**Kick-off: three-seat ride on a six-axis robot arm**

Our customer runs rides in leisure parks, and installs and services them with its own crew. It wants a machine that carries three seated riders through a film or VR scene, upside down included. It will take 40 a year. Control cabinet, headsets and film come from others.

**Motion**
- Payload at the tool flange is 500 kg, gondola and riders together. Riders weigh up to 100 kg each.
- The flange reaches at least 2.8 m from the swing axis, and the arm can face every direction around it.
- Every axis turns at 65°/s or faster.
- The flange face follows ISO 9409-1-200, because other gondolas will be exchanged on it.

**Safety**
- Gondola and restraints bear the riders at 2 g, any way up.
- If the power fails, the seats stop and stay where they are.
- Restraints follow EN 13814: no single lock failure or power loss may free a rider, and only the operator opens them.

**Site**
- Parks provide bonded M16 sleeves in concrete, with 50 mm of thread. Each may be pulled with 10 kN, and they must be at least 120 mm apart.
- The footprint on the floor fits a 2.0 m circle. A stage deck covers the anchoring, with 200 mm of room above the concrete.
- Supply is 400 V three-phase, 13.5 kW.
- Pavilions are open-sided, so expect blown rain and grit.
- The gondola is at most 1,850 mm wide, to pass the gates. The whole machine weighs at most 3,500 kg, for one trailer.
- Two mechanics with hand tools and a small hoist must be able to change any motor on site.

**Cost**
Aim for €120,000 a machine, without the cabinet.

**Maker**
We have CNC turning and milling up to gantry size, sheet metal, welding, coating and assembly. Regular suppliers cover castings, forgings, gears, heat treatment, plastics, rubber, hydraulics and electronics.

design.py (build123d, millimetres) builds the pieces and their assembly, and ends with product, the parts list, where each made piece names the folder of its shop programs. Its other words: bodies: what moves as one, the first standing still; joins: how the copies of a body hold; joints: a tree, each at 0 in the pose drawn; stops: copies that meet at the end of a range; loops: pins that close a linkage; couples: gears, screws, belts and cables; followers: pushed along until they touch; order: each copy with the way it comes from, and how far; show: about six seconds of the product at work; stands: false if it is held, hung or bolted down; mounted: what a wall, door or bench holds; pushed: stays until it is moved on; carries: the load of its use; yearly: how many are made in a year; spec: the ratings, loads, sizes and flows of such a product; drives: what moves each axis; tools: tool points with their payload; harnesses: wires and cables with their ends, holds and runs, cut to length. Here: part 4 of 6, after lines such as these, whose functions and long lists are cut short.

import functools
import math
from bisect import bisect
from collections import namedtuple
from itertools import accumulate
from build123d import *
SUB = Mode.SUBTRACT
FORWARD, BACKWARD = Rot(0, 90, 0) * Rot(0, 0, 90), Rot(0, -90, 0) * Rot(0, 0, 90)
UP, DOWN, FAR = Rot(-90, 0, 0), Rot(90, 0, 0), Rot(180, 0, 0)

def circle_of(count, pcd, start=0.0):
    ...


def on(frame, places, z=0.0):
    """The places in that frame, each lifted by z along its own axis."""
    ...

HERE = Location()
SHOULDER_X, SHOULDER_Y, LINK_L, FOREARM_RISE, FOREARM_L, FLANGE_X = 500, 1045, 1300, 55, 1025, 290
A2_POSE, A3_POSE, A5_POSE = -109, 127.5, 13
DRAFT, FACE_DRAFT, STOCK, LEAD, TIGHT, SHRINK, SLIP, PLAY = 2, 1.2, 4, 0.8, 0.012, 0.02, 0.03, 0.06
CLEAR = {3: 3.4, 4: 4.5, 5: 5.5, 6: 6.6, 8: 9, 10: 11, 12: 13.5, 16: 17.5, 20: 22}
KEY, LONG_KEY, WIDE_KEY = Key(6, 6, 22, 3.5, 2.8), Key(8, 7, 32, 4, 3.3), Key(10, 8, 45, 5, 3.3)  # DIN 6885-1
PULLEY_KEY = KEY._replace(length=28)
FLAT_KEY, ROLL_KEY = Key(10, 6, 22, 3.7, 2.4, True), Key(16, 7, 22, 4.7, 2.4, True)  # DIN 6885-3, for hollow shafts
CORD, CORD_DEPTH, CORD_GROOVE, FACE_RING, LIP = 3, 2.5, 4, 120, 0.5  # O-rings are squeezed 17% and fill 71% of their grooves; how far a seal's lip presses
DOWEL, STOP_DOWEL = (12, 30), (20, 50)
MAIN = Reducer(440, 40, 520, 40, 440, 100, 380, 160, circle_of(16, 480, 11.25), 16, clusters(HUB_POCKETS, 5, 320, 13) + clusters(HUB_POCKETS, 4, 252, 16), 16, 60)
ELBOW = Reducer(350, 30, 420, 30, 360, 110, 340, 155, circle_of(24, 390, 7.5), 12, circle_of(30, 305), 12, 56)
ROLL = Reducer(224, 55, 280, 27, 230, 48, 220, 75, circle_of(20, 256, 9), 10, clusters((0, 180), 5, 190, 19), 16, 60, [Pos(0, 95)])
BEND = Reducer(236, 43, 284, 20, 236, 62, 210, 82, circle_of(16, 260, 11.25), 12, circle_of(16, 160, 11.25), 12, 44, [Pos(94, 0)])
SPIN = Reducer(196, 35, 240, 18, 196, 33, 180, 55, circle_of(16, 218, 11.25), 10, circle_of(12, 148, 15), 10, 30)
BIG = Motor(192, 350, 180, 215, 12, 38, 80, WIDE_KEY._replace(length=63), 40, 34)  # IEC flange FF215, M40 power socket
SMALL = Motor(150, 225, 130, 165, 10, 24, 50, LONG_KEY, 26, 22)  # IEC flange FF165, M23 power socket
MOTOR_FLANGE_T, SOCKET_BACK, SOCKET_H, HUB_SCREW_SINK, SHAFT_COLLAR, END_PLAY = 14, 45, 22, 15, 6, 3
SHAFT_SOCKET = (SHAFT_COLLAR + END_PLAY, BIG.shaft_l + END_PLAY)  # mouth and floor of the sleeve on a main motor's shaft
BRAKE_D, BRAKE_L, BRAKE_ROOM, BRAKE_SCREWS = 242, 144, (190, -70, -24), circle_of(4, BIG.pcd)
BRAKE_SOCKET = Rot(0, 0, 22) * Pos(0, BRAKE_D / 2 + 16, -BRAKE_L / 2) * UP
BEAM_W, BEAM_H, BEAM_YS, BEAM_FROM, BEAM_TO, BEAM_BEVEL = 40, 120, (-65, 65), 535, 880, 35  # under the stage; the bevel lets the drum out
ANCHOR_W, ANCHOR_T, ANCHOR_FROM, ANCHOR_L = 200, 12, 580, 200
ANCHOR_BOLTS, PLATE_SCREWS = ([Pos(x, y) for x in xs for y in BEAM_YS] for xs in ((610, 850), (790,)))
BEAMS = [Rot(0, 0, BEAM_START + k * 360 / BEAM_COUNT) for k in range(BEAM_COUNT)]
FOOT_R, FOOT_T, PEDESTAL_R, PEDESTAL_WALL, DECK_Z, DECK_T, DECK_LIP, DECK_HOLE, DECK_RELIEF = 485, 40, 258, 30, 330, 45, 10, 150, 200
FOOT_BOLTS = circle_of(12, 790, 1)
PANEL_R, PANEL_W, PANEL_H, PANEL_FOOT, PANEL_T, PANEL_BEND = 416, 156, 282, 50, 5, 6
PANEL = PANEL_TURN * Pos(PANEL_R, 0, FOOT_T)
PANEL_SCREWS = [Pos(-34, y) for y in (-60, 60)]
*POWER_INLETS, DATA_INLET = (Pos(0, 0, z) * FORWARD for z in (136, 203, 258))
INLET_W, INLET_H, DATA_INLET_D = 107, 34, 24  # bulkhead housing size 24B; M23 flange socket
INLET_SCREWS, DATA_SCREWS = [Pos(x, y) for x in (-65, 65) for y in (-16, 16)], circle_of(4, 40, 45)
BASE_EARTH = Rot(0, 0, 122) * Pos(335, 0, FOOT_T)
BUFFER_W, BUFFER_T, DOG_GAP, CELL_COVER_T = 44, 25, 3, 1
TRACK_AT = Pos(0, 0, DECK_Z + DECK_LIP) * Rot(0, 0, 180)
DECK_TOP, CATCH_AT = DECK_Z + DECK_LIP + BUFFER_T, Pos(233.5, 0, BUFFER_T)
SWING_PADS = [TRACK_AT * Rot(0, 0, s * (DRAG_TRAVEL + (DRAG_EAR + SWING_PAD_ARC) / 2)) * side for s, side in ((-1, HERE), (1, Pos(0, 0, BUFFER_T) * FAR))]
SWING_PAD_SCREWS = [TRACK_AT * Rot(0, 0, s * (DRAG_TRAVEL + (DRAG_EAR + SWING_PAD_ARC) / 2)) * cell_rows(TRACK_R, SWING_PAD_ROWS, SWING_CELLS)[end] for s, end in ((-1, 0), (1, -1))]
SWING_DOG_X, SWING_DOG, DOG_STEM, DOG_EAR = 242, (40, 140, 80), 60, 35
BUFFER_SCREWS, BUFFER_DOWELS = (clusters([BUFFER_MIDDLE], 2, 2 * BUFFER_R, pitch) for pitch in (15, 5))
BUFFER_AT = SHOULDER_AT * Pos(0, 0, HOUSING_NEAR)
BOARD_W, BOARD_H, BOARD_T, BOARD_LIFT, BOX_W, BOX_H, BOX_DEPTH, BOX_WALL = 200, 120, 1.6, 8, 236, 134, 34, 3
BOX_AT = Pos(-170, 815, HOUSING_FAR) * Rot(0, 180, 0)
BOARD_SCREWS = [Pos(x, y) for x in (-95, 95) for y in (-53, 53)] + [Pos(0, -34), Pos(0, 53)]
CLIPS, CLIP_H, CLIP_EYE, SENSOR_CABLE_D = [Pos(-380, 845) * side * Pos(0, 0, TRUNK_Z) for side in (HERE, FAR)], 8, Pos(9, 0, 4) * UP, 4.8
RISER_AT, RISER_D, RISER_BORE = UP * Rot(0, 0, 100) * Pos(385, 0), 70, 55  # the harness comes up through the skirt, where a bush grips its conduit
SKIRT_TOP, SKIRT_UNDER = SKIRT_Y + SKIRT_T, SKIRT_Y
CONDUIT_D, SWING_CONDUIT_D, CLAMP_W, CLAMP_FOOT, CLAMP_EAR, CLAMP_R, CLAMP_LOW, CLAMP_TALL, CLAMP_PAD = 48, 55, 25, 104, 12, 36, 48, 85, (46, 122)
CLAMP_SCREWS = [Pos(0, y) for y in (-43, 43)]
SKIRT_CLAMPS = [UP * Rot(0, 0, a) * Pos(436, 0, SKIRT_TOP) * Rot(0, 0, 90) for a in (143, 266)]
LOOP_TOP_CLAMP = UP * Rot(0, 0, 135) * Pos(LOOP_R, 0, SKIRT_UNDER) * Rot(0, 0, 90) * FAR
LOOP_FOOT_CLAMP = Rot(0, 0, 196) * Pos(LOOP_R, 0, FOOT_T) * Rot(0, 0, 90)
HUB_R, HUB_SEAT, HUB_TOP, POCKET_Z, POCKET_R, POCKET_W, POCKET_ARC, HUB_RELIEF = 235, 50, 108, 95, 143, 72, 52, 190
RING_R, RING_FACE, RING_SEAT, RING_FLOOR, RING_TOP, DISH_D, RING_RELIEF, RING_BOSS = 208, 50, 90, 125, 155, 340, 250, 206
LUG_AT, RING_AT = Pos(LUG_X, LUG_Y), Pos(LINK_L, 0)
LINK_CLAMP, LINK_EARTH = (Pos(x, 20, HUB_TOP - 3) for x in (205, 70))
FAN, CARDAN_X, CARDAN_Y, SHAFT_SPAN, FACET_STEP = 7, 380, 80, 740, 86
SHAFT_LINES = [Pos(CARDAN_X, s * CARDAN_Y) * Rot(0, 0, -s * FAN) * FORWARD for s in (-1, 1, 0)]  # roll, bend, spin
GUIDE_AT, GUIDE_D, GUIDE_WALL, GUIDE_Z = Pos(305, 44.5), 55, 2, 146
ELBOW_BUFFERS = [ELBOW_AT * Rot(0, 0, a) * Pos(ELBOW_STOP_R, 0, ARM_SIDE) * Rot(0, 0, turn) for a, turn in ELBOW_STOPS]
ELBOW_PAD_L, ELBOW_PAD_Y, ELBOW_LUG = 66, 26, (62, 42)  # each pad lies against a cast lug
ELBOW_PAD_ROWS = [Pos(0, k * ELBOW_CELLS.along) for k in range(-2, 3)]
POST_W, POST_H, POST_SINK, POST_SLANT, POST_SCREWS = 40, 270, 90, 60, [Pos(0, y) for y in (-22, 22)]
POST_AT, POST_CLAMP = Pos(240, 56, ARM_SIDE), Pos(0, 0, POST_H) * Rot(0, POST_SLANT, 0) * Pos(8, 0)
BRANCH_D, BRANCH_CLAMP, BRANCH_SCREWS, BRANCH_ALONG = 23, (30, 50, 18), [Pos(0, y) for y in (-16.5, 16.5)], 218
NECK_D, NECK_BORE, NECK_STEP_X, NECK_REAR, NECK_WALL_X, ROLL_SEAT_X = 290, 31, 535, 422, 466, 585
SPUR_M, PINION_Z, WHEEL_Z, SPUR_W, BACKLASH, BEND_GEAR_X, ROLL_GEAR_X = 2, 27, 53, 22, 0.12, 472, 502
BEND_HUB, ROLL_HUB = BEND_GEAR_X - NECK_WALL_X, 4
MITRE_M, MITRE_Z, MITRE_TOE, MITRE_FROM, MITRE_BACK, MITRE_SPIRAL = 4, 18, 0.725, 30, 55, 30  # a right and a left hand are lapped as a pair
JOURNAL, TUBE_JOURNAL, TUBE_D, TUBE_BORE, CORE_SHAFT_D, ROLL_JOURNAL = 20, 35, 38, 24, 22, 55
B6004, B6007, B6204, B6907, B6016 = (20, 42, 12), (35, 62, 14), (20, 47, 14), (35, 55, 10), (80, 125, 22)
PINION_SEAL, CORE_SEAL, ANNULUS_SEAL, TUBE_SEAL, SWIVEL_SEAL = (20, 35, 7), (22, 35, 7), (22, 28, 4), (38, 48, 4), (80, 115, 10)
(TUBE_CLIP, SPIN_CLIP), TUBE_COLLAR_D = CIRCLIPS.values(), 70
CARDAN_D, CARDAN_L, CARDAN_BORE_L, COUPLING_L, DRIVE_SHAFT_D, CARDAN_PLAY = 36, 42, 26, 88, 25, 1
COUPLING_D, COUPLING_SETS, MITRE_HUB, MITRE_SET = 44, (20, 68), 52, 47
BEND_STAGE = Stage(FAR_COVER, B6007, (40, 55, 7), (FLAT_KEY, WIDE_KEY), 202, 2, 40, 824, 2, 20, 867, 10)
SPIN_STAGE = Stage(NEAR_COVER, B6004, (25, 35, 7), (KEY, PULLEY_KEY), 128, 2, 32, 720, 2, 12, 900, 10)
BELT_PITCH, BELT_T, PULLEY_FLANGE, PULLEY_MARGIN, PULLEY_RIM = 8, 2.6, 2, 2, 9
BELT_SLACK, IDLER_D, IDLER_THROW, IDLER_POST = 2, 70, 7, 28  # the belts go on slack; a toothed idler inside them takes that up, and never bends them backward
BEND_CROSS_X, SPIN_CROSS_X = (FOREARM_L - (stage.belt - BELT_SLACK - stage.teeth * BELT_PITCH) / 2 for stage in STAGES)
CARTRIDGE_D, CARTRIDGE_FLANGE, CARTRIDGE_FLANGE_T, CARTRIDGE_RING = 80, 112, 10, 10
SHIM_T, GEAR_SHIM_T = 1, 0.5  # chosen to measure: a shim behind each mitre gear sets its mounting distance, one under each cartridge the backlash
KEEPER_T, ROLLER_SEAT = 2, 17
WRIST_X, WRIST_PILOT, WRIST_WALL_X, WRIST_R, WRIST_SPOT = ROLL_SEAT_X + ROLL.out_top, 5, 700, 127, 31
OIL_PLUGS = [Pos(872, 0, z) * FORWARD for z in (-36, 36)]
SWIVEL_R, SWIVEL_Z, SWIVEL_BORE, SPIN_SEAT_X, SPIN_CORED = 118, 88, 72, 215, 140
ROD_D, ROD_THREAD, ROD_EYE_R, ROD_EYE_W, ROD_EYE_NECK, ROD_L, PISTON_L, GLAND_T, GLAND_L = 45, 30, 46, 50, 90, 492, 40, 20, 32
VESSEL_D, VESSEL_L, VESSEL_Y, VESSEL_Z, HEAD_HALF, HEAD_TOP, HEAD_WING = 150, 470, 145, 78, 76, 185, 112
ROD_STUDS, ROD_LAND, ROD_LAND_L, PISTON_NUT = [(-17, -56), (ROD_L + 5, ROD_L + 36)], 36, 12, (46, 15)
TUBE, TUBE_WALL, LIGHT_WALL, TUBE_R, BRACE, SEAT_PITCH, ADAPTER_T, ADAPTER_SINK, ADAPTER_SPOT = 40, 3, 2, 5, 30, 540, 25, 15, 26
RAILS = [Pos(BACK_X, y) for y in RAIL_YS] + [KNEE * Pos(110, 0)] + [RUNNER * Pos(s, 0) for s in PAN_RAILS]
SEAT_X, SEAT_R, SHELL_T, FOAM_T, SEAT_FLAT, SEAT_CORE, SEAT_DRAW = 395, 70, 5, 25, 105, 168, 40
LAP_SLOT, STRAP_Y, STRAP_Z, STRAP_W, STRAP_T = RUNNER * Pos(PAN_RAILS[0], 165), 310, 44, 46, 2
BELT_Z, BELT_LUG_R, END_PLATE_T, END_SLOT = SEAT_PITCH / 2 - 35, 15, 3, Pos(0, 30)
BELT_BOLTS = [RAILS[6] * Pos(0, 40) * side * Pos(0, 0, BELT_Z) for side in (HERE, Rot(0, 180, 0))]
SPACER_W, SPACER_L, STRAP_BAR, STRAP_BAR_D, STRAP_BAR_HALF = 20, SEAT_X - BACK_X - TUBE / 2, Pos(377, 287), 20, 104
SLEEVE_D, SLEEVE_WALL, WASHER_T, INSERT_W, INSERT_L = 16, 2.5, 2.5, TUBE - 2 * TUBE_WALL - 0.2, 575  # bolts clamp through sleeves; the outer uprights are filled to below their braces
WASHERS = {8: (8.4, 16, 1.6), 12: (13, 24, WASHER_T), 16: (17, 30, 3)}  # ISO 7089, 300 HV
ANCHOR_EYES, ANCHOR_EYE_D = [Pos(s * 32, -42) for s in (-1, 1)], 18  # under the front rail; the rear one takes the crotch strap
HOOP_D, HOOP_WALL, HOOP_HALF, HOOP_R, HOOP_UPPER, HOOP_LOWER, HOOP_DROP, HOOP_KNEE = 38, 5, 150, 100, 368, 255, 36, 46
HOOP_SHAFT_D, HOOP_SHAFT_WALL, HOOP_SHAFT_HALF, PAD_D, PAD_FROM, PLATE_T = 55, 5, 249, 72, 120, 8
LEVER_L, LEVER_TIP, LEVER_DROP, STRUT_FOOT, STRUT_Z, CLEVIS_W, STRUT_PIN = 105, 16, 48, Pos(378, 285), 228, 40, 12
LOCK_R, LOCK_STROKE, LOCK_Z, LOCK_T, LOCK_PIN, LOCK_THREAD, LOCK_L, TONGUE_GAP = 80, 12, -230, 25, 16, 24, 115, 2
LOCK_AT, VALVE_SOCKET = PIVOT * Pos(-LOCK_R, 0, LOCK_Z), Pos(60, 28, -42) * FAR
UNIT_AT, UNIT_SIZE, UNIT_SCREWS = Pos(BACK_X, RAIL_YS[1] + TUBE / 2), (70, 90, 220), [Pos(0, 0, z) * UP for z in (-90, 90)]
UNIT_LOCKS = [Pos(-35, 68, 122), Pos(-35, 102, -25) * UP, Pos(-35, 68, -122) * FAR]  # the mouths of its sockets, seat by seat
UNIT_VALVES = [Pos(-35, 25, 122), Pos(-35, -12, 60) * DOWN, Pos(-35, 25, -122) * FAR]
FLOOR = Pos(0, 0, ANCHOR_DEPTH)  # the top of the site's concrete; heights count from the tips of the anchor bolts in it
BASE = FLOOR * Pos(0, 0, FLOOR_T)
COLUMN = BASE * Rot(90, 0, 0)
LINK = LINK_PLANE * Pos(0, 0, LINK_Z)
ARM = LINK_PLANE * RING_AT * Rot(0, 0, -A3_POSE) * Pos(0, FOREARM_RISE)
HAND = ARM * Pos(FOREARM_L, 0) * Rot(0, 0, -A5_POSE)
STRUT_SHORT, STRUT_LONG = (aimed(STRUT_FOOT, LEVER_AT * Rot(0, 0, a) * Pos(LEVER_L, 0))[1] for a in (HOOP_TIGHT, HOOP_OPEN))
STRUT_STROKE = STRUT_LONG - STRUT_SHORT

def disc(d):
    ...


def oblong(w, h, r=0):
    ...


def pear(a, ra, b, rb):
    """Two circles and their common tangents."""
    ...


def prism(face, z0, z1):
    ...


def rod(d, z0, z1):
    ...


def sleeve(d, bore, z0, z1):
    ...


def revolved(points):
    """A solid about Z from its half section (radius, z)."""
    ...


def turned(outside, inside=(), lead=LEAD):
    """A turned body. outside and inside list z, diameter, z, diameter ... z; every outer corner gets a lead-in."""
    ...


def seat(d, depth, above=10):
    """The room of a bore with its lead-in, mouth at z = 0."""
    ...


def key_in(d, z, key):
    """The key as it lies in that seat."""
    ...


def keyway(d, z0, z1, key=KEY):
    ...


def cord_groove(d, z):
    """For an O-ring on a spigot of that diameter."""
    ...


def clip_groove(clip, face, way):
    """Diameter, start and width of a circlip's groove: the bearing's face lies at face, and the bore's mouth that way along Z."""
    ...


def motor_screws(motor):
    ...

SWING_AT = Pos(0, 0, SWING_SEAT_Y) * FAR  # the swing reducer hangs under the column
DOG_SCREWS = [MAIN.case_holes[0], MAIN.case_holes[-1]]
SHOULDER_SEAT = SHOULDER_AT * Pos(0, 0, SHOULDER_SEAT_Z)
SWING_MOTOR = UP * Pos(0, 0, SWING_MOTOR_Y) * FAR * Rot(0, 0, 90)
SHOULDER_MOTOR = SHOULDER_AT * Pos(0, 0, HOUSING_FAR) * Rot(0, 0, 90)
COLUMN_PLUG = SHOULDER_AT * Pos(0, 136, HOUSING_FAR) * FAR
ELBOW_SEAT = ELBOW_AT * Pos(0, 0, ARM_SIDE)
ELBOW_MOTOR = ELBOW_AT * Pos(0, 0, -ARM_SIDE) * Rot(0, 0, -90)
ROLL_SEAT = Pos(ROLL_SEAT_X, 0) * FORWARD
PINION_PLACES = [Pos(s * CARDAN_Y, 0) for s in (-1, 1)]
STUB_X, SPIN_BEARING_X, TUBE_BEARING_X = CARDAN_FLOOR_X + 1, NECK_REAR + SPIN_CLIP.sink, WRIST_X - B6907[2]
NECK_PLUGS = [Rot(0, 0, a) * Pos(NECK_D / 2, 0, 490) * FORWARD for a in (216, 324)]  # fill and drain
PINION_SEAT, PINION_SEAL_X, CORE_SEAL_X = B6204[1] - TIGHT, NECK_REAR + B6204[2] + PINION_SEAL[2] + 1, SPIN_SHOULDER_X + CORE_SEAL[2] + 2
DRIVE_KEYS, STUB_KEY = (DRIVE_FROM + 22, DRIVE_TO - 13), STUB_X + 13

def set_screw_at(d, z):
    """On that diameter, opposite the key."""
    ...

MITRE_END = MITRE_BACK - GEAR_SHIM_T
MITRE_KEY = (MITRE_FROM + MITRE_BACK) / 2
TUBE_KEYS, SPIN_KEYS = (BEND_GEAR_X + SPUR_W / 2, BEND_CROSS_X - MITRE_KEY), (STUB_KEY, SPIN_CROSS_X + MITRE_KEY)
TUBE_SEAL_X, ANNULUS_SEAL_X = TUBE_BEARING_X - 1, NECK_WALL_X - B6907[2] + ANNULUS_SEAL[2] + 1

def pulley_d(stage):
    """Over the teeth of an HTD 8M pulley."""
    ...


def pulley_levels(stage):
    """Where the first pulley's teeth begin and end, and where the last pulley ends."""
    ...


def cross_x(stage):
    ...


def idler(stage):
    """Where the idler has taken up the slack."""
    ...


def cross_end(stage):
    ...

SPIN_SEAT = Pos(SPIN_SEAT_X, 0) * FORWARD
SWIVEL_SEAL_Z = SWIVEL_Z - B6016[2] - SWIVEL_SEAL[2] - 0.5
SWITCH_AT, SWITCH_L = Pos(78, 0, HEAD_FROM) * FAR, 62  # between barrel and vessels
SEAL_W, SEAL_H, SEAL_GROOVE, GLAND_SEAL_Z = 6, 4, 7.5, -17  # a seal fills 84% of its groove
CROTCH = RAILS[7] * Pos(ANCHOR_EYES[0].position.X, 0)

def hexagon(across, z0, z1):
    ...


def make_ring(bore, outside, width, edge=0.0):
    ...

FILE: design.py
def make_shaft_seal(size):  # DIN 3760; its lip and open side face the oil, at z = 0
    shaft, outside, width = size
    r, rim, wall = shaft / 2, outside / 2, 0.15 * (outside - shaft)
    with BuildPart() as part:
        add(revolved([(rim, 0), (rim, width), (r + 0.3, width), (r - LIP, width / 4), (r + 0.3, 0), (r + wall, 0), (r + wall, 0.6 * width), (rim - wall, 0.6 * width), (rim - wall, 0)]))
    return part.part


def make_piston_seal(bore):
    return make_ring(bore - 2 * SEAL_H, bore + 1.4, SEAL_W, 1.2)


def make_piston_nut():
    with BuildPart() as part:
        add(hexagon(PISTON_NUT[0], 0, PISTON_NUT[1]))
        Hole(ROD_THREAD / 2)
    return part.part


def make_key(key=KEY):
    with BuildPart() as part:
        add(key_in(0, 0, key))
    return part.part


def make_dowel(size=DOWEL):
    with BuildPart() as part:
        add(turned((0, *size), lead=size[0] / 10))
    return part.part


def make_belt(stage):  # without its teeth
    span, r, middle = FOREARM_L - cross_x(stage), pulley_d(stage) / 2, idler(stage).position - Vector(cross_x(stage), 0)
    with BuildPart() as part:
        with BuildSketch():
            for more, mode in ((BELT_T, Mode.ADD), (0.05, SUB)):
                add([pear((0, 0), r + more, (span, 0), r + more), *(pear((x, 0), r + more, middle, IDLER_D / 2 + more) for x in (0, span))], mode=mode)
        extrude(amount=stage.width)
    return part.part


def make_tension_eccentric(stage):
    (start, _, end), bay = pulley_levels(stage), stage.cover.bay
    with BuildPart() as part:
        add([turned((bay, IDLER_POST, start + 2)), Pos(IDLER_THROW, 0) * turned((start, 46, start + 4, 50, end - 4, 46, end))])
        with Locations((0, 0, end)):
            CounterBoreHole(CLEAR[stage.m] / 2, 0.75 * stage.m + 1, end - bay - ROLLER_SEAT)
    return part.part


def make_tension_roller(stage):  # without its teeth
    start, _, end = pulley_levels(stage)
    with BuildPart() as part:
        add(turned((start, IDLER_D, end), (start, 46.1, start + 3.9, 50 + PLAY, end - 3.9, 46.1, end)))
    return part.part


SPIGOT_RING_Z = -8


def reducer_room(unit):
    """Inside a reducer: its bore, its carrier's diameter, its rear end, and the width of a main bearing."""
    bore = 0.9 * min(unit.spigot_d, unit.body_d)
    return bore, 0.88 * bore, -unit.spigot_l, (unit.spigot_l + unit.body_top) / 6


def output_pins(unit):
    return (unit.out_holes, 21) if unit is BEND else (circle_of(8, 0.62 * reducer_room(unit)[0]), 0.11 * reducer_room(unit)[0])


def reducer_places(unit):
    """Where the main bearings, the discs and the seals sit."""
    _, _, rear, width = reducer_room(unit)
    seals = [Pos(0, 0, rear + 5.4 * width)] + [Pos(0, 0, rear + width / 2) * FAR] * (unit is not SPIN)
    return [Pos(0, 0, rear + k * width) for k in (0.5, 4.2)], [Pos(0, 0, rear + k * width) * Rot(0, 0, a) for k, a in ((1.85, 0), (2.9, 180))], seals


def make_reducer_case(unit):
    bore, carrier, rear, width = reducer_room(unit)
    with BuildPart() as part:
        add([rod(unit.spigot_d - PLAY, rear, 1), rod(unit.flange_d, 0, unit.flange_t), rod(unit.body_d - PLAY, 1, unit.body_top)])
        add(rod(bore, rear + width / 2, unit.body_top), mode=SUB)
        add(rod(carrier + 2, rear + 2, rear + width) if unit is SPIN else rod(bore, rear, rear + width), mode=SUB)
        add([at * rod(0.035 * bore, rear + 1.5 * width, rear + 4.2 * width) for at in circle_of(30, bore)])  # pin ring
        if unit is SPIN:  # bearing neck of the input shaft
            add(rod(64, MITRE_BACK + 2 - SPIN_SEAT_X, rear))
            add(rod(unit.input_d + 0.1, -SPIN_SEAT_X, 0), mode=SUB)
        if unit in (ROLL, SPIN):
            add(cord_groove(unit.spigot_d, SPIGOT_RING_Z), mode=SUB)
        add([at * rod(CLEAR[unit.case_m], 0, unit.flange_t) for at in unit.case_holes], mode=SUB)
    return part.part


def out_depth(unit):
    return min(2 * unit.out_m, unit.out_top - unit.body_top - 2)


def make_reducer_carrier(unit):
    _, carrier, rear, width = reducer_room(unit)
    pins, pin_d = output_pins(unit)
    with BuildPart() as part:
        add([rod(carrier, rear + 3 * (unit is SPIN), rear + 1.7 * width), rod(carrier, rear + 4 * width, unit.body_top + 1), turned((unit.body_top + 1, unit.out_d - PLAY, unit.out_top))])
        add([at * rod(pin_d, rear + width, rear + 5 * width) for at in pins])
        add(rod(unit.input_d + 0.1, rear, rear + 5 * width + 1), mode=SUB)
        if unit is ROLL:  # it is ordered with the seat for the bend tube's bearing, and a grooved collar for the circlip
            mouth, (d, z, groove) = unit.out_top + TUBE_CLIP.sink, clip_groove(TUBE_CLIP, unit.out_top, 1)
            add(rod(TUBE_COLLAR_D, unit.out_top, mouth))
            add([rod(48, rear, unit.out_top), Pos(0, 0, mouth) * seat(B6907[1] - TIGHT, TUBE_CLIP.sink + B6907[2]), rod(d, z, z + groove)], mode=SUB)
        if unit in (ROLL, BEND):
            add(sleeve(FACE_RING + 2 * CORD_GROOVE, FACE_RING, unit.out_top - CORD_DEPTH, unit.out_top), mode=SUB)
            add([at * rod(DOWEL[0], unit.out_top - DOWEL[1] / 2, unit.out_top) for at in unit.dowels], mode=SUB)
        if unit is BEND:
            add([at * rod(d, rear, end) for at in unit.out_holes for d, end in ((CLEAR[unit.out_m], unit.out_top), (19, rear + HUB_SCREW_SINK))], mode=SUB)
        else:
            add([at * rod(unit.out_m, unit.out_top - out_depth(unit), unit.out_top) for at in unit.out_holes], mode=SUB)
    return part.part


def make_cycloid_disc(unit):  # its lobes are left plain
    bore, _, _, width = reducer_room(unit)
    pins, pin_d = output_pins(unit)
    with BuildPart() as part:
        with BuildSketch():
            with Locations((1, 0)):
                Circle(0.4825 * bore - 1.5)
                Circle(unit.input_d / 2 + 3.6, mode=SUB)
                with Locations(*pins):
                    Circle(pin_d / 2 + 1.02, mode=SUB)
        extrude(amount=0.95 * width)
    return part.part


def make_main_bearing(unit):
    bore, carrier, _, width = reducer_room(unit)
    return make_ring(carrier + PLAY, bore, width)


def make_lip_seal(unit):
    bore, carrier, _, width = reducer_room(unit)
    return make_shaft_seal((carrier, bore, width / 2))

def make_reducer_input(unit, start):
    """The input shaft from start: a keyed sleeve for a main motor, or a keyed journal."""
    _, _, rear, width = reducer_room(unit)
    with BuildPart() as part:
        if unit in (MAIN, ELBOW):
            mouth, floor = (start + z for z in SHAFT_SOCKET)
            add(turned((mouth, unit.input_d, rear + 5 * width), (mouth, BIG.shaft_d, floor, 0, rear + 5 * width)))
            add(keyway(BIG.shaft_d, start, floor, BIG.key), mode=SUB)
        else:
            d, length, key = ((ROLL_JOURNAL, SPUR_W + ROLL_HUB, ROLL_KEY) if unit is ROLL else (JOURNAL, MITRE_BACK - MITRE_FROM, KEY) if unit is SPIN
                              else (TUBE_JOURNAL, cross_end(BEND_STAGE) - BEND_STAGE.top, WIDE_KEY))
            add(turned((start, d + TIGHT, start + length, unit.input_d, rear + 5 * width)))
            add(key_in(d, start + length / 2, key), mode=SUB if unit is SPIN else Mode.ADD)  # the spin's key goes in after its shim
        add(rod(unit.input_d + 5, rear + 1.7 * width + 0.1, rear + 4 * width - 0.1))  # seat of the eccentrics
        if unit is ROLL:
            add(rod(TUBE_D + 3, start, unit.out_top), mode=SUB)
        if unit is BEND:
            add(rod(6, start, start + 16), mode=SUB)
    return part.part


def motor_room(motor):
    """Inside a motor: the stator's bore, and where brake and resolver begin."""
    return 0.6 * motor.size, 45 - motor.length, 12 - motor.length


def motor_sockets(motor):
    """Mouths of the power and the resolver socket, Z outward: straight on main motors, angled forward on wrist motors."""
    return [Pos(s * motor.socket_side, motor.size / 2 + SOCKET_H, SOCKET_BACK - motor.length) * (UP if motor is BIG else Pos(0, -4, 22)) for s in (1, -1)]


def make_motor_stator(motor):
    bore, brake, resolver = motor_room(motor)
    with BuildPart() as part:
        for less, z0, z1 in ((0, -MOTOR_FLANGE_T, 0), (6, brake + 35, -MOTOR_FLANGE_T), (0, 18 - motor.length, brake + 35), (26, -motor.length, 18 - motor.length)):
            with BuildSketch(Plane.XY.offset(z0)) as sketch:
                Rectangle(motor.size - less, motor.size - less)
                chamfer(sketch.vertices(), motor.size * (0.19 if z1 else 0.09))
                if z1:
                    with Locations(*motor_screws(motor)):
                        Circle(motor.m, mode=SUB)
            extrude(amount=z1 - z0)
        add(turned((-1, motor.pilot - PLAY, 4)))
        for mouth, d in zip(motor_sockets(motor), (motor.socket_d, SMALL.socket_d)):
            add(mouth * rod(d, -36, 0))
            add(Pos(mouth.position.X, motor.size / 2, SOCKET_BACK - motor.length) * UP * prism(oblong(d + 2, d + 2, 3), -2, 10))
        add([rod(bore, resolver, -24), rod(motor.shaft_d + 6.1, -25, 5)], mode=SUB)
        add([at * rod(CLEAR[motor.m], -MOTOR_FLANGE_T, 0) for at in motor_screws(motor)], mode=SUB)
        add([at * Pos(-motor.m, 0, brake + 22) * FORWARD * rod(motor.m, -6, 10) for at in motor_screws(motor)], mode=SUB)  # pockets of the brake housing's screws
        add([at * rod(8, -motor.length - 2, -motor.length) for at in circle_of(4, motor.size - 44, 45)])  # screws of the resolver's lid
    return part.part


def make_motor_rotor(motor):
    bore, brake, resolver = motor_room(motor)
    with BuildPart() as part:
        add(turned((resolver + 0.2, motor.shaft_d, brake + 36, bore - 2, -24.2, motor.shaft_d + 6, SHAFT_COLLAR, motor.shaft_d - SLIP, motor.shaft_l)))
        add(key_in(motor.shaft_d, motor.shaft_l / 2 + 4, motor.key))
    return part.part


def make_motor_brake(motor):
    return make_ring(motor.shaft_d + 0.1, motor_room(motor)[0], 34)


BRAKE_TAPS = on(FAR, motor_screws(BIG), BRAKE_L)


def make_brake_case():  # IEC flange FF215 on both faces
    with BuildPart() as part:
        add([turned((-BRAKE_L, BRAKE_D, 0, BIG.pilot - PLAY, 4), (-BRAKE_L, BIG.pilot, 6 - BRAKE_L, MAIN.input_d + 0.1, BRAKE_ROOM[1], BRAKE_ROOM[0], BRAKE_ROOM[2], BIG.shaft_d + 6.1, 4)),
             BRAKE_SOCKET * rod(12, -20, 0)])
        add([*(at * rod(CLEAR[BIG.m], -BRAKE_L, 0) for at in BRAKE_SCREWS), *(at * rod(BIG.m, -24, 0) for at in BRAKE_TAPS)], mode=SUB)
    return part.part


def make_brake_shaft():
    (mouth, floor), (room, rear, front) = (z - BRAKE_L for z in SHAFT_SOCKET), BRAKE_ROOM
    with BuildPart() as part:
        add(turned((mouth, MAIN.input_d, rear + 0.2, room - 2, front - 0.2, BIG.shaft_d + 6, SHAFT_COLLAR, BIG.shaft_d - SLIP, BIG.shaft_l), (mouth, BIG.shaft_d, floor, 0, BIG.shaft_l)))
        add(keyway(BIG.shaft_d, mouth, floor, BIG.key), mode=SUB)
        add(key_in(BIG.shaft_d, BIG.shaft_l / 2 + 4, BIG.key))
    return part.part


def make_resolver(motor):
    return make_ring(motor.shaft_d + 0.6, motor_room(motor)[0], 22)


def make_cardan_half(ball):
    """The ball's cross pin drives in two slots of the socket."""
    with BuildPart() as part:
        add(turned((12 if ball else -5, CARDAN_D, CARDAN_L - 2, 28, CARDAN_L)))
        if ball:
            Sphere(13)
            add([rod(16, 0, 13), UP * rod(8, -17, 17)])
        else:
            Sphere(13.05, mode=SUB)
            add(prism(oblong(8.2, 40), -6, 7), mode=SUB)
        add([Pos(0, 0, CARDAN_L) * seat(JOURNAL, CARDAN_BORE_L), keyway(JOURNAL, CARDAN_L - CARDAN_BORE_L, CARDAN_L)], mode=SUB)
    return part.part


def make_gas_vessel():
    r = VESSEL_D / 2
    with BuildPart() as part:
        add(revolved([(6, -16), (15, -16), (15, 0), (22, 0), (22, 45), (r, 75, 60), (r, VESSEL_L - 20, 55), (16, VESSEL_L - 20), (16, VESSEL_L + 5, 4), (0, VESSEL_L + 5),
                      (0, VESSEL_L - 30), (r - 7, VESSEL_L - 30, 48), (r - 7, 82, 50), (6, 50)]))
    return part.part


def make_gauge():
    with BuildPart() as part:
        add([rod(16, -12, 0), hexagon(22, 0, 10), turned((10, 68, 38), (10, 0, 35, 60, 38))])
    return part.part


def make_fill_valve():
    with BuildPart() as part:
        add([rod(16, -12, 0), hexagon(24, 0, 12), turned((12, 20, 36))])
    return part.part


def make_safety_valve():
    with BuildPart() as part:
        add([rod(16, -12, 0), hexagon(27, 0, 20), turned((20, 24, 46))])
    return part.part


def make_pressure_switch():
    with BuildPart() as part:
        add([rod(16, -12, 0), hexagon(24, 0, 10), turned((10, 27, SWITCH_L - 12, 12, SWITCH_L))])
    return part.part


STRUT_BODY, STRUT_EYE = 190, CLEVIS_W / 2 - PLATE_T - 0.5


def make_strut_tube():
    with BuildPart() as part:
        add([rod(26, -STRUT_EYE, STRUT_EYE), FORWARD * rod(18, 0, 28), FORWARD * rod(32, 26, STRUT_BODY)])
        add(VALVE_SOCKET * turned((-56, 30, -12, 12, 0)))
        add([FORWARD * rod(26, STRUT_BODY - 25 - STRUT_STROKE, STRUT_BODY - 15), FORWARD * rod(12.1, STRUT_BODY - 16, STRUT_BODY)], mode=SUB)
        Hole(STRUT_PIN / 2 + 0.01)
    return part.part


def make_strut_rod():
    piston = STRUT_BODY - 25 - STRUT_LONG
    with BuildPart() as part:
        add([rod(26, -STRUT_EYE, STRUT_EYE), FORWARD * rod(12, piston, 0), FORWARD * rod(25.9, piston, piston + 10)])
        Hole(STRUT_PIN / 2 + 0.01)
    return part.part


def make_plunger_body():
    with BuildPart() as part:
        add([rod(LOCK_THREAD, 0, LOCK_T), hexagon(36, LOCK_T, LOCK_T + 10), turned((LOCK_T + 10, 44, LOCK_L - 12, 12, LOCK_L))])
        add([rod(LOCK_PIN + 0.1, 0, 45), rod(LOCK_PIN + 6, 45, 75 + LOCK_STROKE)], mode=SUB)
    return part.part


def make_plunger_pin():
    with BuildPart() as part:
        add(turned((-TONGUE_GAP - PLATE_T - 1, LOCK_PIN, 45, LOCK_PIN + 5.8, 75)))
    return part.part


def make_restraint_unit():
    depth, height, length = UNIT_SIZE
    with BuildPart() as part:
        extrude(Pos((TUBE - depth) / 2, height / 2) * oblong(depth, height, 5), length / 2, both=True)
        add([at * rod(12, -14, 0) for at in UNIT_LOCKS + UNIT_VALVES])
        add([at * rod(10, 0, 24) for at in UNIT_SCREWS], mode=SUB)
    return part.part


def make_seat_harness():
    """Two shoulder straps looped round a rail, a lap belt sewn into its end plates, and a crotch strap hooked into its anchor, on one buckle."""
    def webbing(*points):
        return Face(Wire.make_polygon(points, close=False).offset_2d(STRAP_T / 2))
    loop = oblong(TUBE + 2 * STRAP_T, TUBE + 2 * STRAP_T, TUBE_R + STRAP_T).make_holes([oblong(TUBE, TUBE, TUBE_R).wire()])
    anchor, buckle, side = (RAILS[5] * Pos(-12, TUBE / 2 + STRAP_T)).position, LAP_SLOT.position, BELT_Z + END_PLATE_T / 2
    eye = END_SLOT * Pos(0, 8, END_PLATE_T / 2)
    high, low = ((RAILS[6].inverse() * at).position.Y for at in (LAP_SLOT, BELT_BOLTS[0] * eye * Pos(0, 6.5)))
    turn = [(STRAP_BAR * Rot(0, 0, a) * Pos((STRAP_BAR_D + STRAP_T) / 2 + 0.2, 0)).position for a in range(180, 90, -20)]
    shoulder = webbing(anchor, (SEAT_X - 4, 50), *turn, (SEAT_X + 36, STRAP_Y + 18), (SEAT_X + 36, 70), (500, -100), buckle)
    with BuildPart() as part:
        add(LAP_SLOT * UP * rod(70, -8, 14))
        extrude(RAILS[6] * (Plane.YZ * webbing((low, -side), (high, -side), (high, side), (low, side))), STRAP_W / 2, both=True)
        for s in (-1, 1):
            for face in (shoulder, RAILS[5] * loop):
                add(prism(face, s * STRAP_Z - STRAP_W / 2, s * STRAP_Z + STRAP_W / 2))
        sewn = oblong(10 + 2 * STRAP_T, END_PLATE_T + 2 * STRAP_T, STRAP_T).make_holes([oblong(10, END_PLATE_T).wire()])
        add([at * eye * FORWARD * prism(sewn, -STRAP_W / 2, STRAP_W / 2) for at in BELT_BOLTS])
        add(prism(webbing(buckle, *((CROTCH * Pos(0, y)).position for y in (60, -18))), -STRAP_W / 2, STRAP_W / 2))
        add(RAILS[7] * ANCHOR_EYES[0] * Pos(0, 20) * FORWARD * sleeve(36, 26, -2.5, 2.5))
    return part.part


def make_end_plate():
    with BuildPart() as part:
        with BuildSketch():
            add(pear((0, 0), BELT_LUG_R, (0, 20), 20))
            add(END_SLOT * oblong(STRAP_W + 18, 26, 10))
            add(END_SLOT * oblong(STRAP_W + 4, 6, 2), mode=SUB)
            Circle(CLEAR[10] / 2, mode=SUB)
        extrude(amount=END_PLATE_T)
    return part.part


def make_tube_plug(wall=TUBE_WALL):
    with BuildPart() as part:
        add([prism(oblong(TUBE - 2 * wall, TUBE - 2 * wall, TUBE_R - wall), -12, 0), prism(oblong(TUBE, TUBE, TUBE_R), 0, 3)])
    return part.part


def make_hoop_plug():  # its oversize ribs are drawn as they lie, bent to the bore
    with BuildPart() as part:
        extrude(disc(HOOP_D), 3)
        extrude(disc(HOOP_D - 2 * HOOP_WALL), -12)
    return part.part


def make_cable_clip():
    with BuildPart() as part:
        extrude(Pos(4, 0) * oblong(19, 10, 1), CLIP_H)
        Hole(CLEAR[5] / 2)
        add(CLIP_EYE * rod(SENSOR_CABLE_D, -5, 5), mode=SUB)
    return part.part


def make_power_inlet():
    with BuildPart() as part:
        add([prism(oblong(INLET_W, INLET_H, 2), -20, 0), prism(oblong(INLET_W + 33, INLET_H + 9, 4), 0, 4), prism(oblong(INLET_W + 4, INLET_H + 4, 4), 4, 28)])
        add([prism(oblong(INLET_W - 4, INLET_H - 4, 2), 12, 28), *(at * rod(CLEAR[4], 0, 4) for at in INLET_SCREWS)], mode=SUB)
    return part.part


def make_data_inlet():
    with BuildPart() as part:
        add([rod(DATA_INLET_D, -14, 24), prism(oblong(36, 36, 4), 0, 4)])
        add([rod(19, 10, 24), *(at * rod(CLEAR[4], 0, 4) for at in DATA_SCREWS)], mode=SUB)
    return part.part


# ---------------------------------------------------------------- where each copy goes, in the order of assembly

PLACES, BODIES, JOINS, ORDER, CLOSING = {}, {"ground": []}, [], [], []
KEYS = {KEY: "Key", LONG_KEY: "Long key", WIDE_KEY: "Wide key", FLAT_KEY: "Flat key", PULLEY_KEY: "Pulley key"}
SHAFT_SEALS = {"Pinion seal": PINION_SEAL, "Spin shaft seal": CORE_SEAL, "Annulus seal": ANNULUS_SEAL, "Tube seal": TUBE_SEAL, "Swivel seal": SWIVEL_SEAL,
               "Cross shaft seal": SPIN_STAGE.seal, "Bend cross shaft seal": BEND_STAGE.seal}
O_RINGS = {"Output O-ring": FACE_RING, **{f"{name} O-ring": d - 2 * CORD_DEPTH for name, d in (("Cartridge", CARTRIDGE_D), ("Roll", ROLL.spigot_d), ("Spin", SPIN.spigot_d), ("Rod", ROD_LAND))}}


def spot(frame, *point):
    return [round(v, 3) for v in (frame * Pos(*point) if point else frame).position]


def heading(frame):
    """The frame's Z axis."""
    return [round(v, 6) for v in frame.z_axis.direction]


def enter(name, body, places):
    """Enters copies of a piece on a body, and gives their names."""
    places, known = places if isinstance(places, list) else [places], PLACES.setdefault(name, [])
    names = [f"{name}-{len(known) + k + 1}" for k in range(len(places))]
    known += places
    BODIES.setdefault(body, []).extend(names)
    return names


def way_in(side, travel, *beyond):
    """From where side's Z points; beyond are more sides and travels, further out."""
    legs = [(side, travel), *filter(None, beyond)]
    return {"path": [[round(v * far, 4) for v in heading(leg)] for leg, far in legs]} if legs[1:] else {"from": heading(side), "travel": travel}


def put(steps, names, *way):
    steps.append({"put": names, **way_in(*way)} if steps else {"put": names})


def fit(steps, name, body, place, travel=100, side=None, **joins):
    """One copy, put in along its own Z unless a side is given; joins are given as kind=copy or kind=[copies]."""
    copy, = enter(name, body, place)
    put(steps, [copy], side or place, travel)
    JOINS.extend([copy, other, kind] for kind, others in joins.items() for other in (others if isinstance(others, list) else [others]))
    return copy


def fasten(steps, name, body, places, travel=80, beyond=None):
    """Screws or nuts: those that point the same way go in together."""
    ways = {}
    for copy, place in zip(enter(name, body, places), places):
        ways.setdefault(tuple(round(v, 3) for v in heading(place)), (place, []))[1].append(copy)
    for place, names in ways.values():
        put(steps, names, place, travel, beyond)


def mount(steps, name, group, *way):
    steps.append({"group": name, "steps": group})
    put(steps, ["@" + name], *way)


def fit_bearing(steps, size, place, side, inner, outer, travel=60):
    """inner, outer: the bodies of its two rings."""
    rings = enter(f"Bearing {size} inner ring", inner, place) + enter(f"Bearing {size} outer ring", outer, place)
    put(steps, rings, side, travel)
    return rings


def fit_key(steps, body, shaft, d, z, key=KEY):
    return fit(steps, KEYS[key], body, shaft * Pos(d / 2, 0, z), 12, shaft * FORWARD)


def fit_reducer(steps, name, unit, place, side, travel, case, output, drive, shaft=None, pose=0):
    """case, output, drive: the bodies of its three members; pose: how far the output is turned."""
    (bearings, discs, seals), out = reducer_places(unit), place * Rot(0, 0, pose)
    parts = enter(f"{name} reducer case", case, place) + enter(f"{name} reducer carrier", output, out) + enter(f"{shaft or name} reducer input", drive, place)
    inside = enter(f"{name} reducer main bearing", case, on(place, bearings)) + enter(f"{name} reducer disc", output, on(out, discs)) + enter(f"{name} reducer seal", case, on(place, seals))
    put(steps, parts + inside, side, travel)
    return parts


def fit_motor(steps, motor, place, link, rotor, turn=HERE, travel=420):
    name, (_, brake, resolver) = "Main" if motor is BIG else "Wrist", motor_room(motor)
    parts = enter(f"{name} motor stator", link, place) + enter(f"{name} motor rotor", rotor, place * turn)
    put(steps, parts + enter(f"{name} motor brake", link, place * Pos(0, 0, brake)) + enter(f"{name} motor resolver", link, place * Pos(0, 0, resolver)), place * FAR, travel)
    return parts


def fit_main_motor(place, link, rotor, turn, travel=420):
    """Its keyed shaft slides into the reducer's sleeve, so four screws free it."""
    parts = fit_motor(ORDER, BIG, place, link, rotor, Rot(0, 0, turn), travel)
    screw_motor(BIG, place, link)
    return parts


def screw_motor(motor, place, link):
    fasten(ORDER, "Main motor screw" if motor is BIG else "Wrist motor screw", link, on(place * FAR, motor_screws(motor), MOTOR_FLANGE_T), motor.length + 40)


def fit_mitre(steps, name, body, place, travel, side, shaft):
    gear = fit(steps, name, body, place, travel, side, press=shaft)
    fit(steps, "Set screw", body, place * set_screw_at(TUBE_JOURNAL if "hollow" in name.lower() else JOURNAL, MITRE_SET), 30)
    return gear


def fit_gear_shim(steps, body, gear, travel, side, journal=JOURNAL):
    fit(steps, "Gear shim" if journal == JOURNAL else "Hollow gear shim", body, gear * Pos(0, 0, MITRE_END), travel, side)


def fit_circlip(steps, title, body, face, travel):
    """face: on the bearing's outer ring, Z out of its seat."""
    fit(steps, title + " bearing shim", body, face, travel)
    fit(steps, title + " circlip", body, face * Pos(0, 0, SHIM_T), travel)


def fit_pads(steps, name, body, places, screws):
    pads = [fit(steps, name, body, place, 200, screw) for place, screw in zip(places, screws)]
    fasten(steps, "Pad screw", body, on(HERE, screws, BUFFER_T), 200)
    return pads


def fit_output(steps, unit, body, place, carrier):
    """The O-ring and the dowel in a wrist reducer's output face."""
    fit(steps, "Output O-ring", body, place * Pos(0, 0, unit.out_top - CORD_DEPTH / 2), 20)
    fit(steps, "Dowel", body, place * unit.dowels[0] * Pos(0, 0, unit.out_top - DOWEL[1] / 2), 30, press=carrier)


def staged(stage, name):
    """The bend's stage has pieces of its own."""
    return f"Bend {name.lower()}" if stage is BEND_STAGE else name


def fasten_on_washers(name, body, m, places, *way):
    fasten(ORDER, f"Washer M{m}", body, places, *way)
    fasten(ORDER, name, body, on(HERE, places, WASHERS[m][2]), *way)


def weld_sleeves(steps, places, tube):
    """Welded at both ends and dressed flush."""
    sleeves = enter("Rail sleeve", "gondola", places)
    put(steps, sleeves, places[0] * FAR, 60)
    JOINS.extend([copy, tube, "weld"] for copy in sleeves)


def bolt_plastic(screw, places, thickness, behind):
    """Button screws on wide washers, with lock nuts so far behind the places."""
    fasten(ORDER, "Wide washer", "gondola", on(HERE, places, thickness))
    fasten(ORDER, screw, "gondola", on(HERE, places, thickness + WASHER_T), 120)
    fasten(ORDER, "Lock nut M10", "gondola", [at * FAR for at in on(HERE, places, -behind)], 30)


def pin_strut(body, eye, beyond):
    fasten(ORDER, "Strut screw", body, [eye * Pos(0, 0, CLEVIS_W / 2)], 60, beyond)
    fasten(ORDER, "Lock nut M10", body, [eye * FAR * Pos(0, 0, CLEVIS_W / 2)], 18, beyond)


def along(frame):
    return {"at": spot(frame), "along": heading(frame)}


def fit_clamp(steps, body, place, kind="Clamp", beyond=None, travel=140):
    """The saddle goes on now and the cap once the cables lie in it. Gives the harness its hold."""
    middle = place * Pos(0, 0, CLAMP_LOW if kind == "Clamp" else CLAMP_TALL)
    fit(steps, kind + " saddle", body, place, 180)
    cap = enter("Swing clamp cap" if kind == "Swing clamp" else "Clamp cap", body, middle)
    CLOSING.append({"put": cap, **way_in(middle, travel - 10, beyond)})
    fasten(CLOSING, "Clamp screw" if kind == "Clamp" else "Tall clamp screw", body, on(middle, CLAMP_SCREWS, CLAMP_EAR), travel, beyond)
    return {"by": cap[0], "after": cap[0], **along(middle * FORWARD)}


def fit_branch_clamp(place):
    middle = place * Pos(0, 0, BRANCH_CLAMP[2])
    fit(ORDER, "Branch clamp half", "arm", middle * FAR, 60, place)
    cap = fit(CLOSING, "Branch clamp half", "arm", middle, 60)
    fasten(CLOSING, "Branch clamp screw", "arm", on(middle, BRANCH_SCREWS, BRANCH_CLAMP[2]), 60)
    return {"by": cap, "after": cap, **along(middle * FORWARD)}


# Floor frame
floor_plate, anchor_bolts = fit(ORDER, "Floor plate", "ground", FLOOR), []
for beam in on(BASE, BEAMS):
    for y in BEAM_YS:
        fit(ORDER, "Floor beam", "ground", beam * Pos(0, y), 160, weld=floor_plate)
for beam in on(BASE, BEAMS):
    fit(ORDER, "Anchor plate", "ground", beam * Pos(0, 0, BEAM_H))
    fasten(ORDER, "Anchor bolt", "ground", on(beam, ANCHOR_BOLTS, BEAM_H + ANCHOR_T), 240)
    anchor_bolts += ORDER[-1]["put"]
    fasten(ORDER, "Plate screw", "ground", on(beam, PLATE_SCREWS, BEAM_H + ANCHOR_T))

# Swing: the reducer is screwed under the column, and the base under the reducer
pedestal, footing, dragging = [], [], []
column = fit(pedestal, "Column", "column", COLUMN)
swing = fit_reducer(pedestal, "Main", MAIN, BASE * SWING_AT, FAR, 100, "column", "ground", "swing rotor", "Swing")
fasten(pedestal, "Main case screw", "column", on(BASE * SWING_AT, MAIN.case_holes[1:-1], MAIN.flange_t), 180)
swing_dog = fit(pedestal, "Swing dog", "column", BASE * SWING_AT * Pos(0, 0, MAIN.flange_t), 180)
fasten(pedestal, "Dog screw", "column", on(BASE * SWING_AT, DOG_SCREWS, MAIN.flange_t + DOG_EAR), 180)
riser = fit(pedestal, "Riser bush", "column", COLUMN * RISER_AT * Pos(0, 0, SKIRT_TOP), press=column)
loop_top = fit_clamp(pedestal, "column", COLUMN * LOOP_TOP_CLAMP, "Swing clamp", (COLUMN * LOOP_TOP_CLAMP * FORWARD, 600), 112)
fit(footing, "Base", "ground", BASE)
drag_ring = fit(dragging, "Drag ring", "drag ring", BASE * TRACK_AT)
ring_catch = fit(dragging, "Ring catch", "drag ring", BASE * TRACK_AT * CATCH_AT, weld=drag_ring)
mount(footing, "drag ring", dragging, BASE, 60)
swing_pads = fit_pads(footing, "Swing pad", "ground", on(BASE, SWING_PADS), on(BASE, SWING_PAD_SCREWS))
mount(pedestal, "base", footing, FAR, 100)
fasten(pedestal, "Main hub screw", "ground", on(BASE * SWING_AT, MAIN.out_holes, MAIN.out_top + DECK_T), 380)
mount(ORDER, "pedestal", pedestal, BASE, 100)
for at in on(BASE, FOOT_BOLTS, FOOT_T):
    fasten(ORDER, "Foot bolt", "ground", [at], 180, (at * FORWARD, 600))
loop_foot = fit_clamp(ORDER, "ground", BASE * LOOP_FOOT_CLAMP, "Swing clamp", (LOOP_FOOT_CLAMP * DOWN, 600))
fasten(ORDER, "Earth screw", "ground", [BASE * BASE_EARTH], 140, (BASE_EARTH * FORWARD, 600))
inlets = []
fit(inlets, "Connector panel", "ground", BASE * PANEL)
for title, at, screws in (*(("Power inlet", at, INLET_SCREWS) for at in POWER_INLETS), ("Data inlet", DATA_INLET, DATA_SCREWS)):
    fit(inlets, title, "ground", BASE * PANEL * at, 40)
    fasten(inlets, "Inlet screw", "ground", on(BASE * PANEL * at, screws, 4), 40)
mount(ORDER, "inlets", inlets, BASE, 120, (PANEL * FORWARD, 600))
fasten(ORDER, "Panel screw", "ground", on(BASE * PANEL, PANEL_SCREWS, PANEL_T), PANEL_H + 20, (PANEL * FORWARD, 600))
swing_motor = fit_main_motor(COLUMN * SWING_MOTOR, "column", "swing rotor", -90, 800)
skirt_clamps = [fit_clamp(ORDER, "column", COLUMN * at) for at in SKIRT_CLAMPS]
fasten(ORDER, "Board spacer", "column", on(COLUMN * BOX_AT, BOARD_SCREWS), 20)
fit(ORDER, "Resolver board", "column", COLUMN * BOX_AT * Pos(0, 0, BOARD_LIFT))
fasten(ORDER, "Board screw", "column", on(COLUMN * BOX_AT, BOARD_SCREWS, BOARD_LIFT + BOARD_T), 30)

# Shoulder
shoulder = fit_reducer(ORDER, "Main", MAIN, COLUMN * SHOULDER_SEAT, COLUMN, 450, "column", "link arm", "shoulder rotor", "Shoulder", -A2_POSE)
fasten(ORDER, "Main case screw", "column", on(COLUMN * SHOULDER_SEAT, MAIN.case_holes, MAIN.flange_t), 120)
BRAKE_AT = COLUMN * SHOULDER_MOTOR
put(ORDER, enter("Shoulder brake case", "column", BRAKE_AT) + enter("Shoulder brake shaft", "shoulder rotor", BRAKE_AT * Rot(0, 0, -90)), BRAKE_AT * FAR, 200)
fasten(ORDER, "Brake screw", "column", on(BRAKE_AT * FAR, BRAKE_SCREWS, BRAKE_L), 200)
shoulder_motor = fit_main_motor(BRAKE_AT * Pos(0, 0, -BRAKE_L), "column", "shoulder rotor", -90)
fit(ORDER, "Oil plug", "column", COLUMN * COLUMN_PLUG, 30)
for at in on(COLUMN * BUFFER_AT, BUFFER_DOWELS, BUFFER_T - STOP_DOWEL[1]):
    fit(ORDER, "Stop dowel", "column", at, press=column)
buffer = fit(ORDER, "Shoulder buffer", "column", COLUMN * BUFFER_AT, 200)
fit(ORDER, "Buffer cover", "column", COLUMN * BUFFER_AT * Pos(0, 0, BUFFER_T), 200, glue=buffer)
fasten(ORDER, "Buffer screw", "column", on(COLUMN * BUFFER_AT, BUFFER_SCREWS, BUFFER_T), 200)
fit(ORDER, "Link arm", "link arm", LINK, 200)
fasten(ORDER, "Earth screw", "link arm", [LINK * LINK_EARTH], 200)
fasten(ORDER, "Main hub screw", "link arm", on(LINK, MAIN.out_holes, POCKET_Z), 260)
fasten(ORDER, "Oil plug", "link arm", [LINK * Pos(0, 0, HUB_TOP), LINK * RING_AT * Pos(0, 0, RING_FLOOR + STOCK)], 160)

# Elbow
forearm = []
arm_housing = fit(forearm, "Arm housing", "arm", ARM)
fit(forearm, "Guide tube", "arm", ARM * GUIDE_AT, 320, glue=arm_housing)
elbow = fit_reducer(forearm, "Elbow", ELBOW, ARM * ELBOW_SEAT, ARM, 320, "arm", "link arm", "elbow rotor", pose=A3_POSE)
fasten(forearm, "Elbow case screw", "arm", on(ARM * ELBOW_SEAT, ELBOW.case_holes, ELBOW.flange_t), 200)
elbow_pads = [ARM * at * Pos(0, ELBOW_PAD_Y) for at in ELBOW_BUFFERS]
for pad, at in zip(fit_pads(forearm, "Stop pad", "arm", elbow_pads, [at * ELBOW_PAD_ROWS[0] for at in elbow_pads]), elbow_pads):
    fit(forearm, "Stop pad cover", "arm", at * Pos(0, 0, BUFFER_T), 200, glue=pad)
mount(ORDER, "forearm", forearm, ARM * FAR, 250)
fasten(ORDER, "Elbow hub screw", "link arm", on(LINK * RING_AT, ELBOW.out_holes, RING_FLOOR), 200)
link_clamp = fit_clamp(ORDER, "link arm", LINK * LINK_CLAMP, "Tall clamp")
elbow_motor = fit_main_motor(ARM * ELBOW_MOTOR, "arm", "elbow rotor", 90)
fit(ORDER, "Clamp post", "arm", ARM * POST_AT)
fasten(ORDER, "Post screw", "arm", on(ARM * POST_AT, POST_SCREWS, POST_H - POST_SINK), 200)
arm_clamp = fit_clamp(ORDER, "arm", ARM * POST_AT * POST_CLAMP)

# Neck: two pinions, the spin shaft and the bend tube in their bearings
AXIS4 = ARM * FORWARD
gear_case = []
neck = fit(gear_case, "Neck", "arm", AXIS4)
stubs, cardans = [], []
for title, body, at in (("Roll pinion", "roll pinion", AXIS4 * PINION_PLACES[0]), ("Bend pinion", "bend pinion", AXIS4 * PINION_PLACES[1]), ("Spin shaft", "spin rotor", AXIS4)):
    seal, seal_x, size, bearing_x = ("Pinion seal", PINION_SEAL_X, 6204, NECK_REAR) if "pinion" in title else ("Spin shaft seal", CORE_SEAL_X, 6004, SPIN_BEARING_X)
    fit(gear_case, seal, "arm", at * Pos(0, 0, seal_x) * FAR, press=neck)
    rings = [fit_bearing(gear_case, size, at * Pos(0, 0, bearing_x), at * FAR, body, "arm")]
    if "pinion" in title:
        rings.append(fit_bearing(gear_case, "NJ204", at * Pos(0, 0, NECK_WALL_X - B6204[2]), at, body, "arm", 150))
    else:
        fit_circlip(gear_case, title, "arm", at * Pos(0, 0, bearing_x) * FAR, 60)
    stubs.append(fit(gear_case, title, body, at, 220, press=[inner for inner, _ in rings]))
    JOINS.extend([outer, neck, "press"] for _, outer in rings)
    fit_key(gear_case, body, at, JOURNAL, STUB_KEY)
    cardans.append(fit(gear_case, "Cardan socket", body, at * Pos(0, 0, CARDAN_X), 60, at * FAR, press=stubs[-1]))
    gear_case[-1]["put"] += enter("Cardan ball", body.replace("pinion", "rotor"), ARM * SHAFT_LINES[len(stubs) - 1] * FAR)
rings = fit_bearing(gear_case, 6907, AXIS4 * Pos(0, 0, NECK_WALL_X - B6907[2]), AXIS4, "bend tube", "arm", 430)
tube = []
bend_tube = fit(tube, "Bend tube", "bend tube", AXIS4, press=rings[0])
JOINS.append([rings[1], neck, "press"])

fit(tube, "Annulus seal", "bend tube", AXIS4 * Pos(0, 0, ANNULUS_SEAL_X) * FAR, 20, press=bend_tube)
fit_key(tube, "bend tube", AXIS4, TUBE_JOURNAL, TUBE_KEYS[0], FLAT_KEY)
bend_wheel = fit(tube, "Bend gear", "bend gear", AXIS4 * Pos(0, 0, BEND_GEAR_X), 60, AXIS4 * FAR)
mount(gear_case, "bend tube", tube, AXIS4, 430)
fasten(gear_case, "Small oil plug", "arm", on(AXIS4, NECK_PLUGS, -1), 30)
mount(ORDER, "neck", gear_case, AXIS4, 120)

# Roll: long screws draw reducer and neck onto the arm housing
rolling = []
roll = fit_reducer(rolling, "Roll", ROLL, ARM * ROLL_SEAT, AXIS4, 100, "arm", "wrist", "roll input")
roll_wheel = fit(rolling, "Roll gear", "roll input", AXIS4 * Pos(0, 0, ROLL_GEAR_X), 50, AXIS4 * FAR, press=roll[2])
fit(rolling, "Roll O-ring", "arm", ARM * ROLL_SEAT * Pos(0, 0, SPIGOT_RING_Z), 100, AXIS4 * FAR)
fit_output(rolling, ROLL, "wrist", ARM * ROLL_SEAT, roll[1])
mount(ORDER, "roll reducer", rolling, AXIS4, 400)
fasten(ORDER, "Neck screw", "arm", on(ARM * ROLL_SEAT, ROLL.case_holes, ROLL.flange_t), 260)
fit(ORDER, "Tube seal", "wrist", AXIS4 * Pos(0, 0, TUBE_SEAL_X) * FAR, 260, AXIS4, press=roll[1])
rings = fit_bearing(ORDER, 6907, AXIS4 * Pos(0, 0, TUBE_BEARING_X), AXIS4, "bend tube", "wrist", 230)
JOINS += [[rings[0], bend_tube, "press"], [rings[1], roll[1], "press"]]
fit_circlip(ORDER, "Tube", "wrist", AXIS4 * Pos(0, 0, WRIST_X), 230)
fit(ORDER, "Tube spacer", "bend tube", AXIS4 * Pos(0, 0, WRIST_X), 220)
fit_gear_shim(ORDER, "bend tube", ARM * Pos(BEND_CROSS_X, 0) * BACKWARD, 180, AXIS4, TUBE_JOURNAL)
fit_key(ORDER, "bend tube", AXIS4, TUBE_JOURNAL, TUBE_KEYS[1], FLAT_KEY)
tube_mitre = fit_mitre(ORDER, "Hollow mitre gear", "bend tube", ARM * Pos(BEND_CROSS_X, 0) * BACKWARD, 160, AXIS4, bend_tube)
fit_key(ORDER, "spin rotor", AXIS4, JOURNAL, SPIN_CROSS_X + MITRE_KEY)
shaft_mitre = fit_mitre(ORDER, "Mitre gear", "spin rotor", AXIS4 * Pos(0, 0, SPIN_CROSS_X), 100, AXIS4, stubs[2])
fit_gear_shim(ORDER, "spin rotor", AXIS4 * Pos(0, 0, SPIN_CROSS_X), 60, AXIS4)
rings = fit_bearing(ORDER, 6004, AXIS4 * Pos(0, 0, SPIN_CROSS_X + MITRE_BACK), AXIS4, "spin rotor", "wrist")
JOINS.append([rings[0], stubs[2], "press"])
wrist = fit(ORDER, "Wrist body", "wrist", ARM, 230, AXIS4)
fasten_on_washers("Wrist screw", "wrist", ROLL.out_m, on(AXIS4, ROLL.out_holes, WRIST_WALL_X), 540)
fasten(ORDER, "Small oil plug", "wrist", on(ARM, OIL_PLUGS), 320)

# Bend and spin
swivelling = []
swivel_housing = fit(swivelling, "Swivel housing", "swivel", HAND)
fit(swivelling, "Swivel seal", "swivel", HAND * Pos(0, 0, SWIVEL_SEAL_Z), press=swivel_housing)
support = fit_bearing(swivelling, 6016, HAND * Pos(0, 0, SWIVEL_Z - B6016[2]), HAND, "wrist", "swivel")
JOINS.append([support[1], swivel_housing, "press"])
spinning = []
spin = fit_reducer(spinning, "Spin", SPIN, HAND * SPIN_SEAT, HAND * FORWARD, 200, "swivel", "gondola", "spin input")
fit_gear_shim(spinning, "spin input", HAND * FORWARD, 50, HAND * BACKWARD)
fit_key(spinning, "spin input", HAND * FORWARD, JOURNAL, MITRE_KEY)
spin_mitre = fit_mitre(spinning, "Mitre gear", "spin input", HAND * FORWARD, 50, HAND * BACKWARD, spin[2])
fit(spinning, "Spin O-ring", "swivel", HAND * SPIN_SEAT * Pos(0, 0, SPIGOT_RING_Z), 200, HAND * BACKWARD)
mount(swivelling, "spin reducer", spinning, HAND * FORWARD, 200)
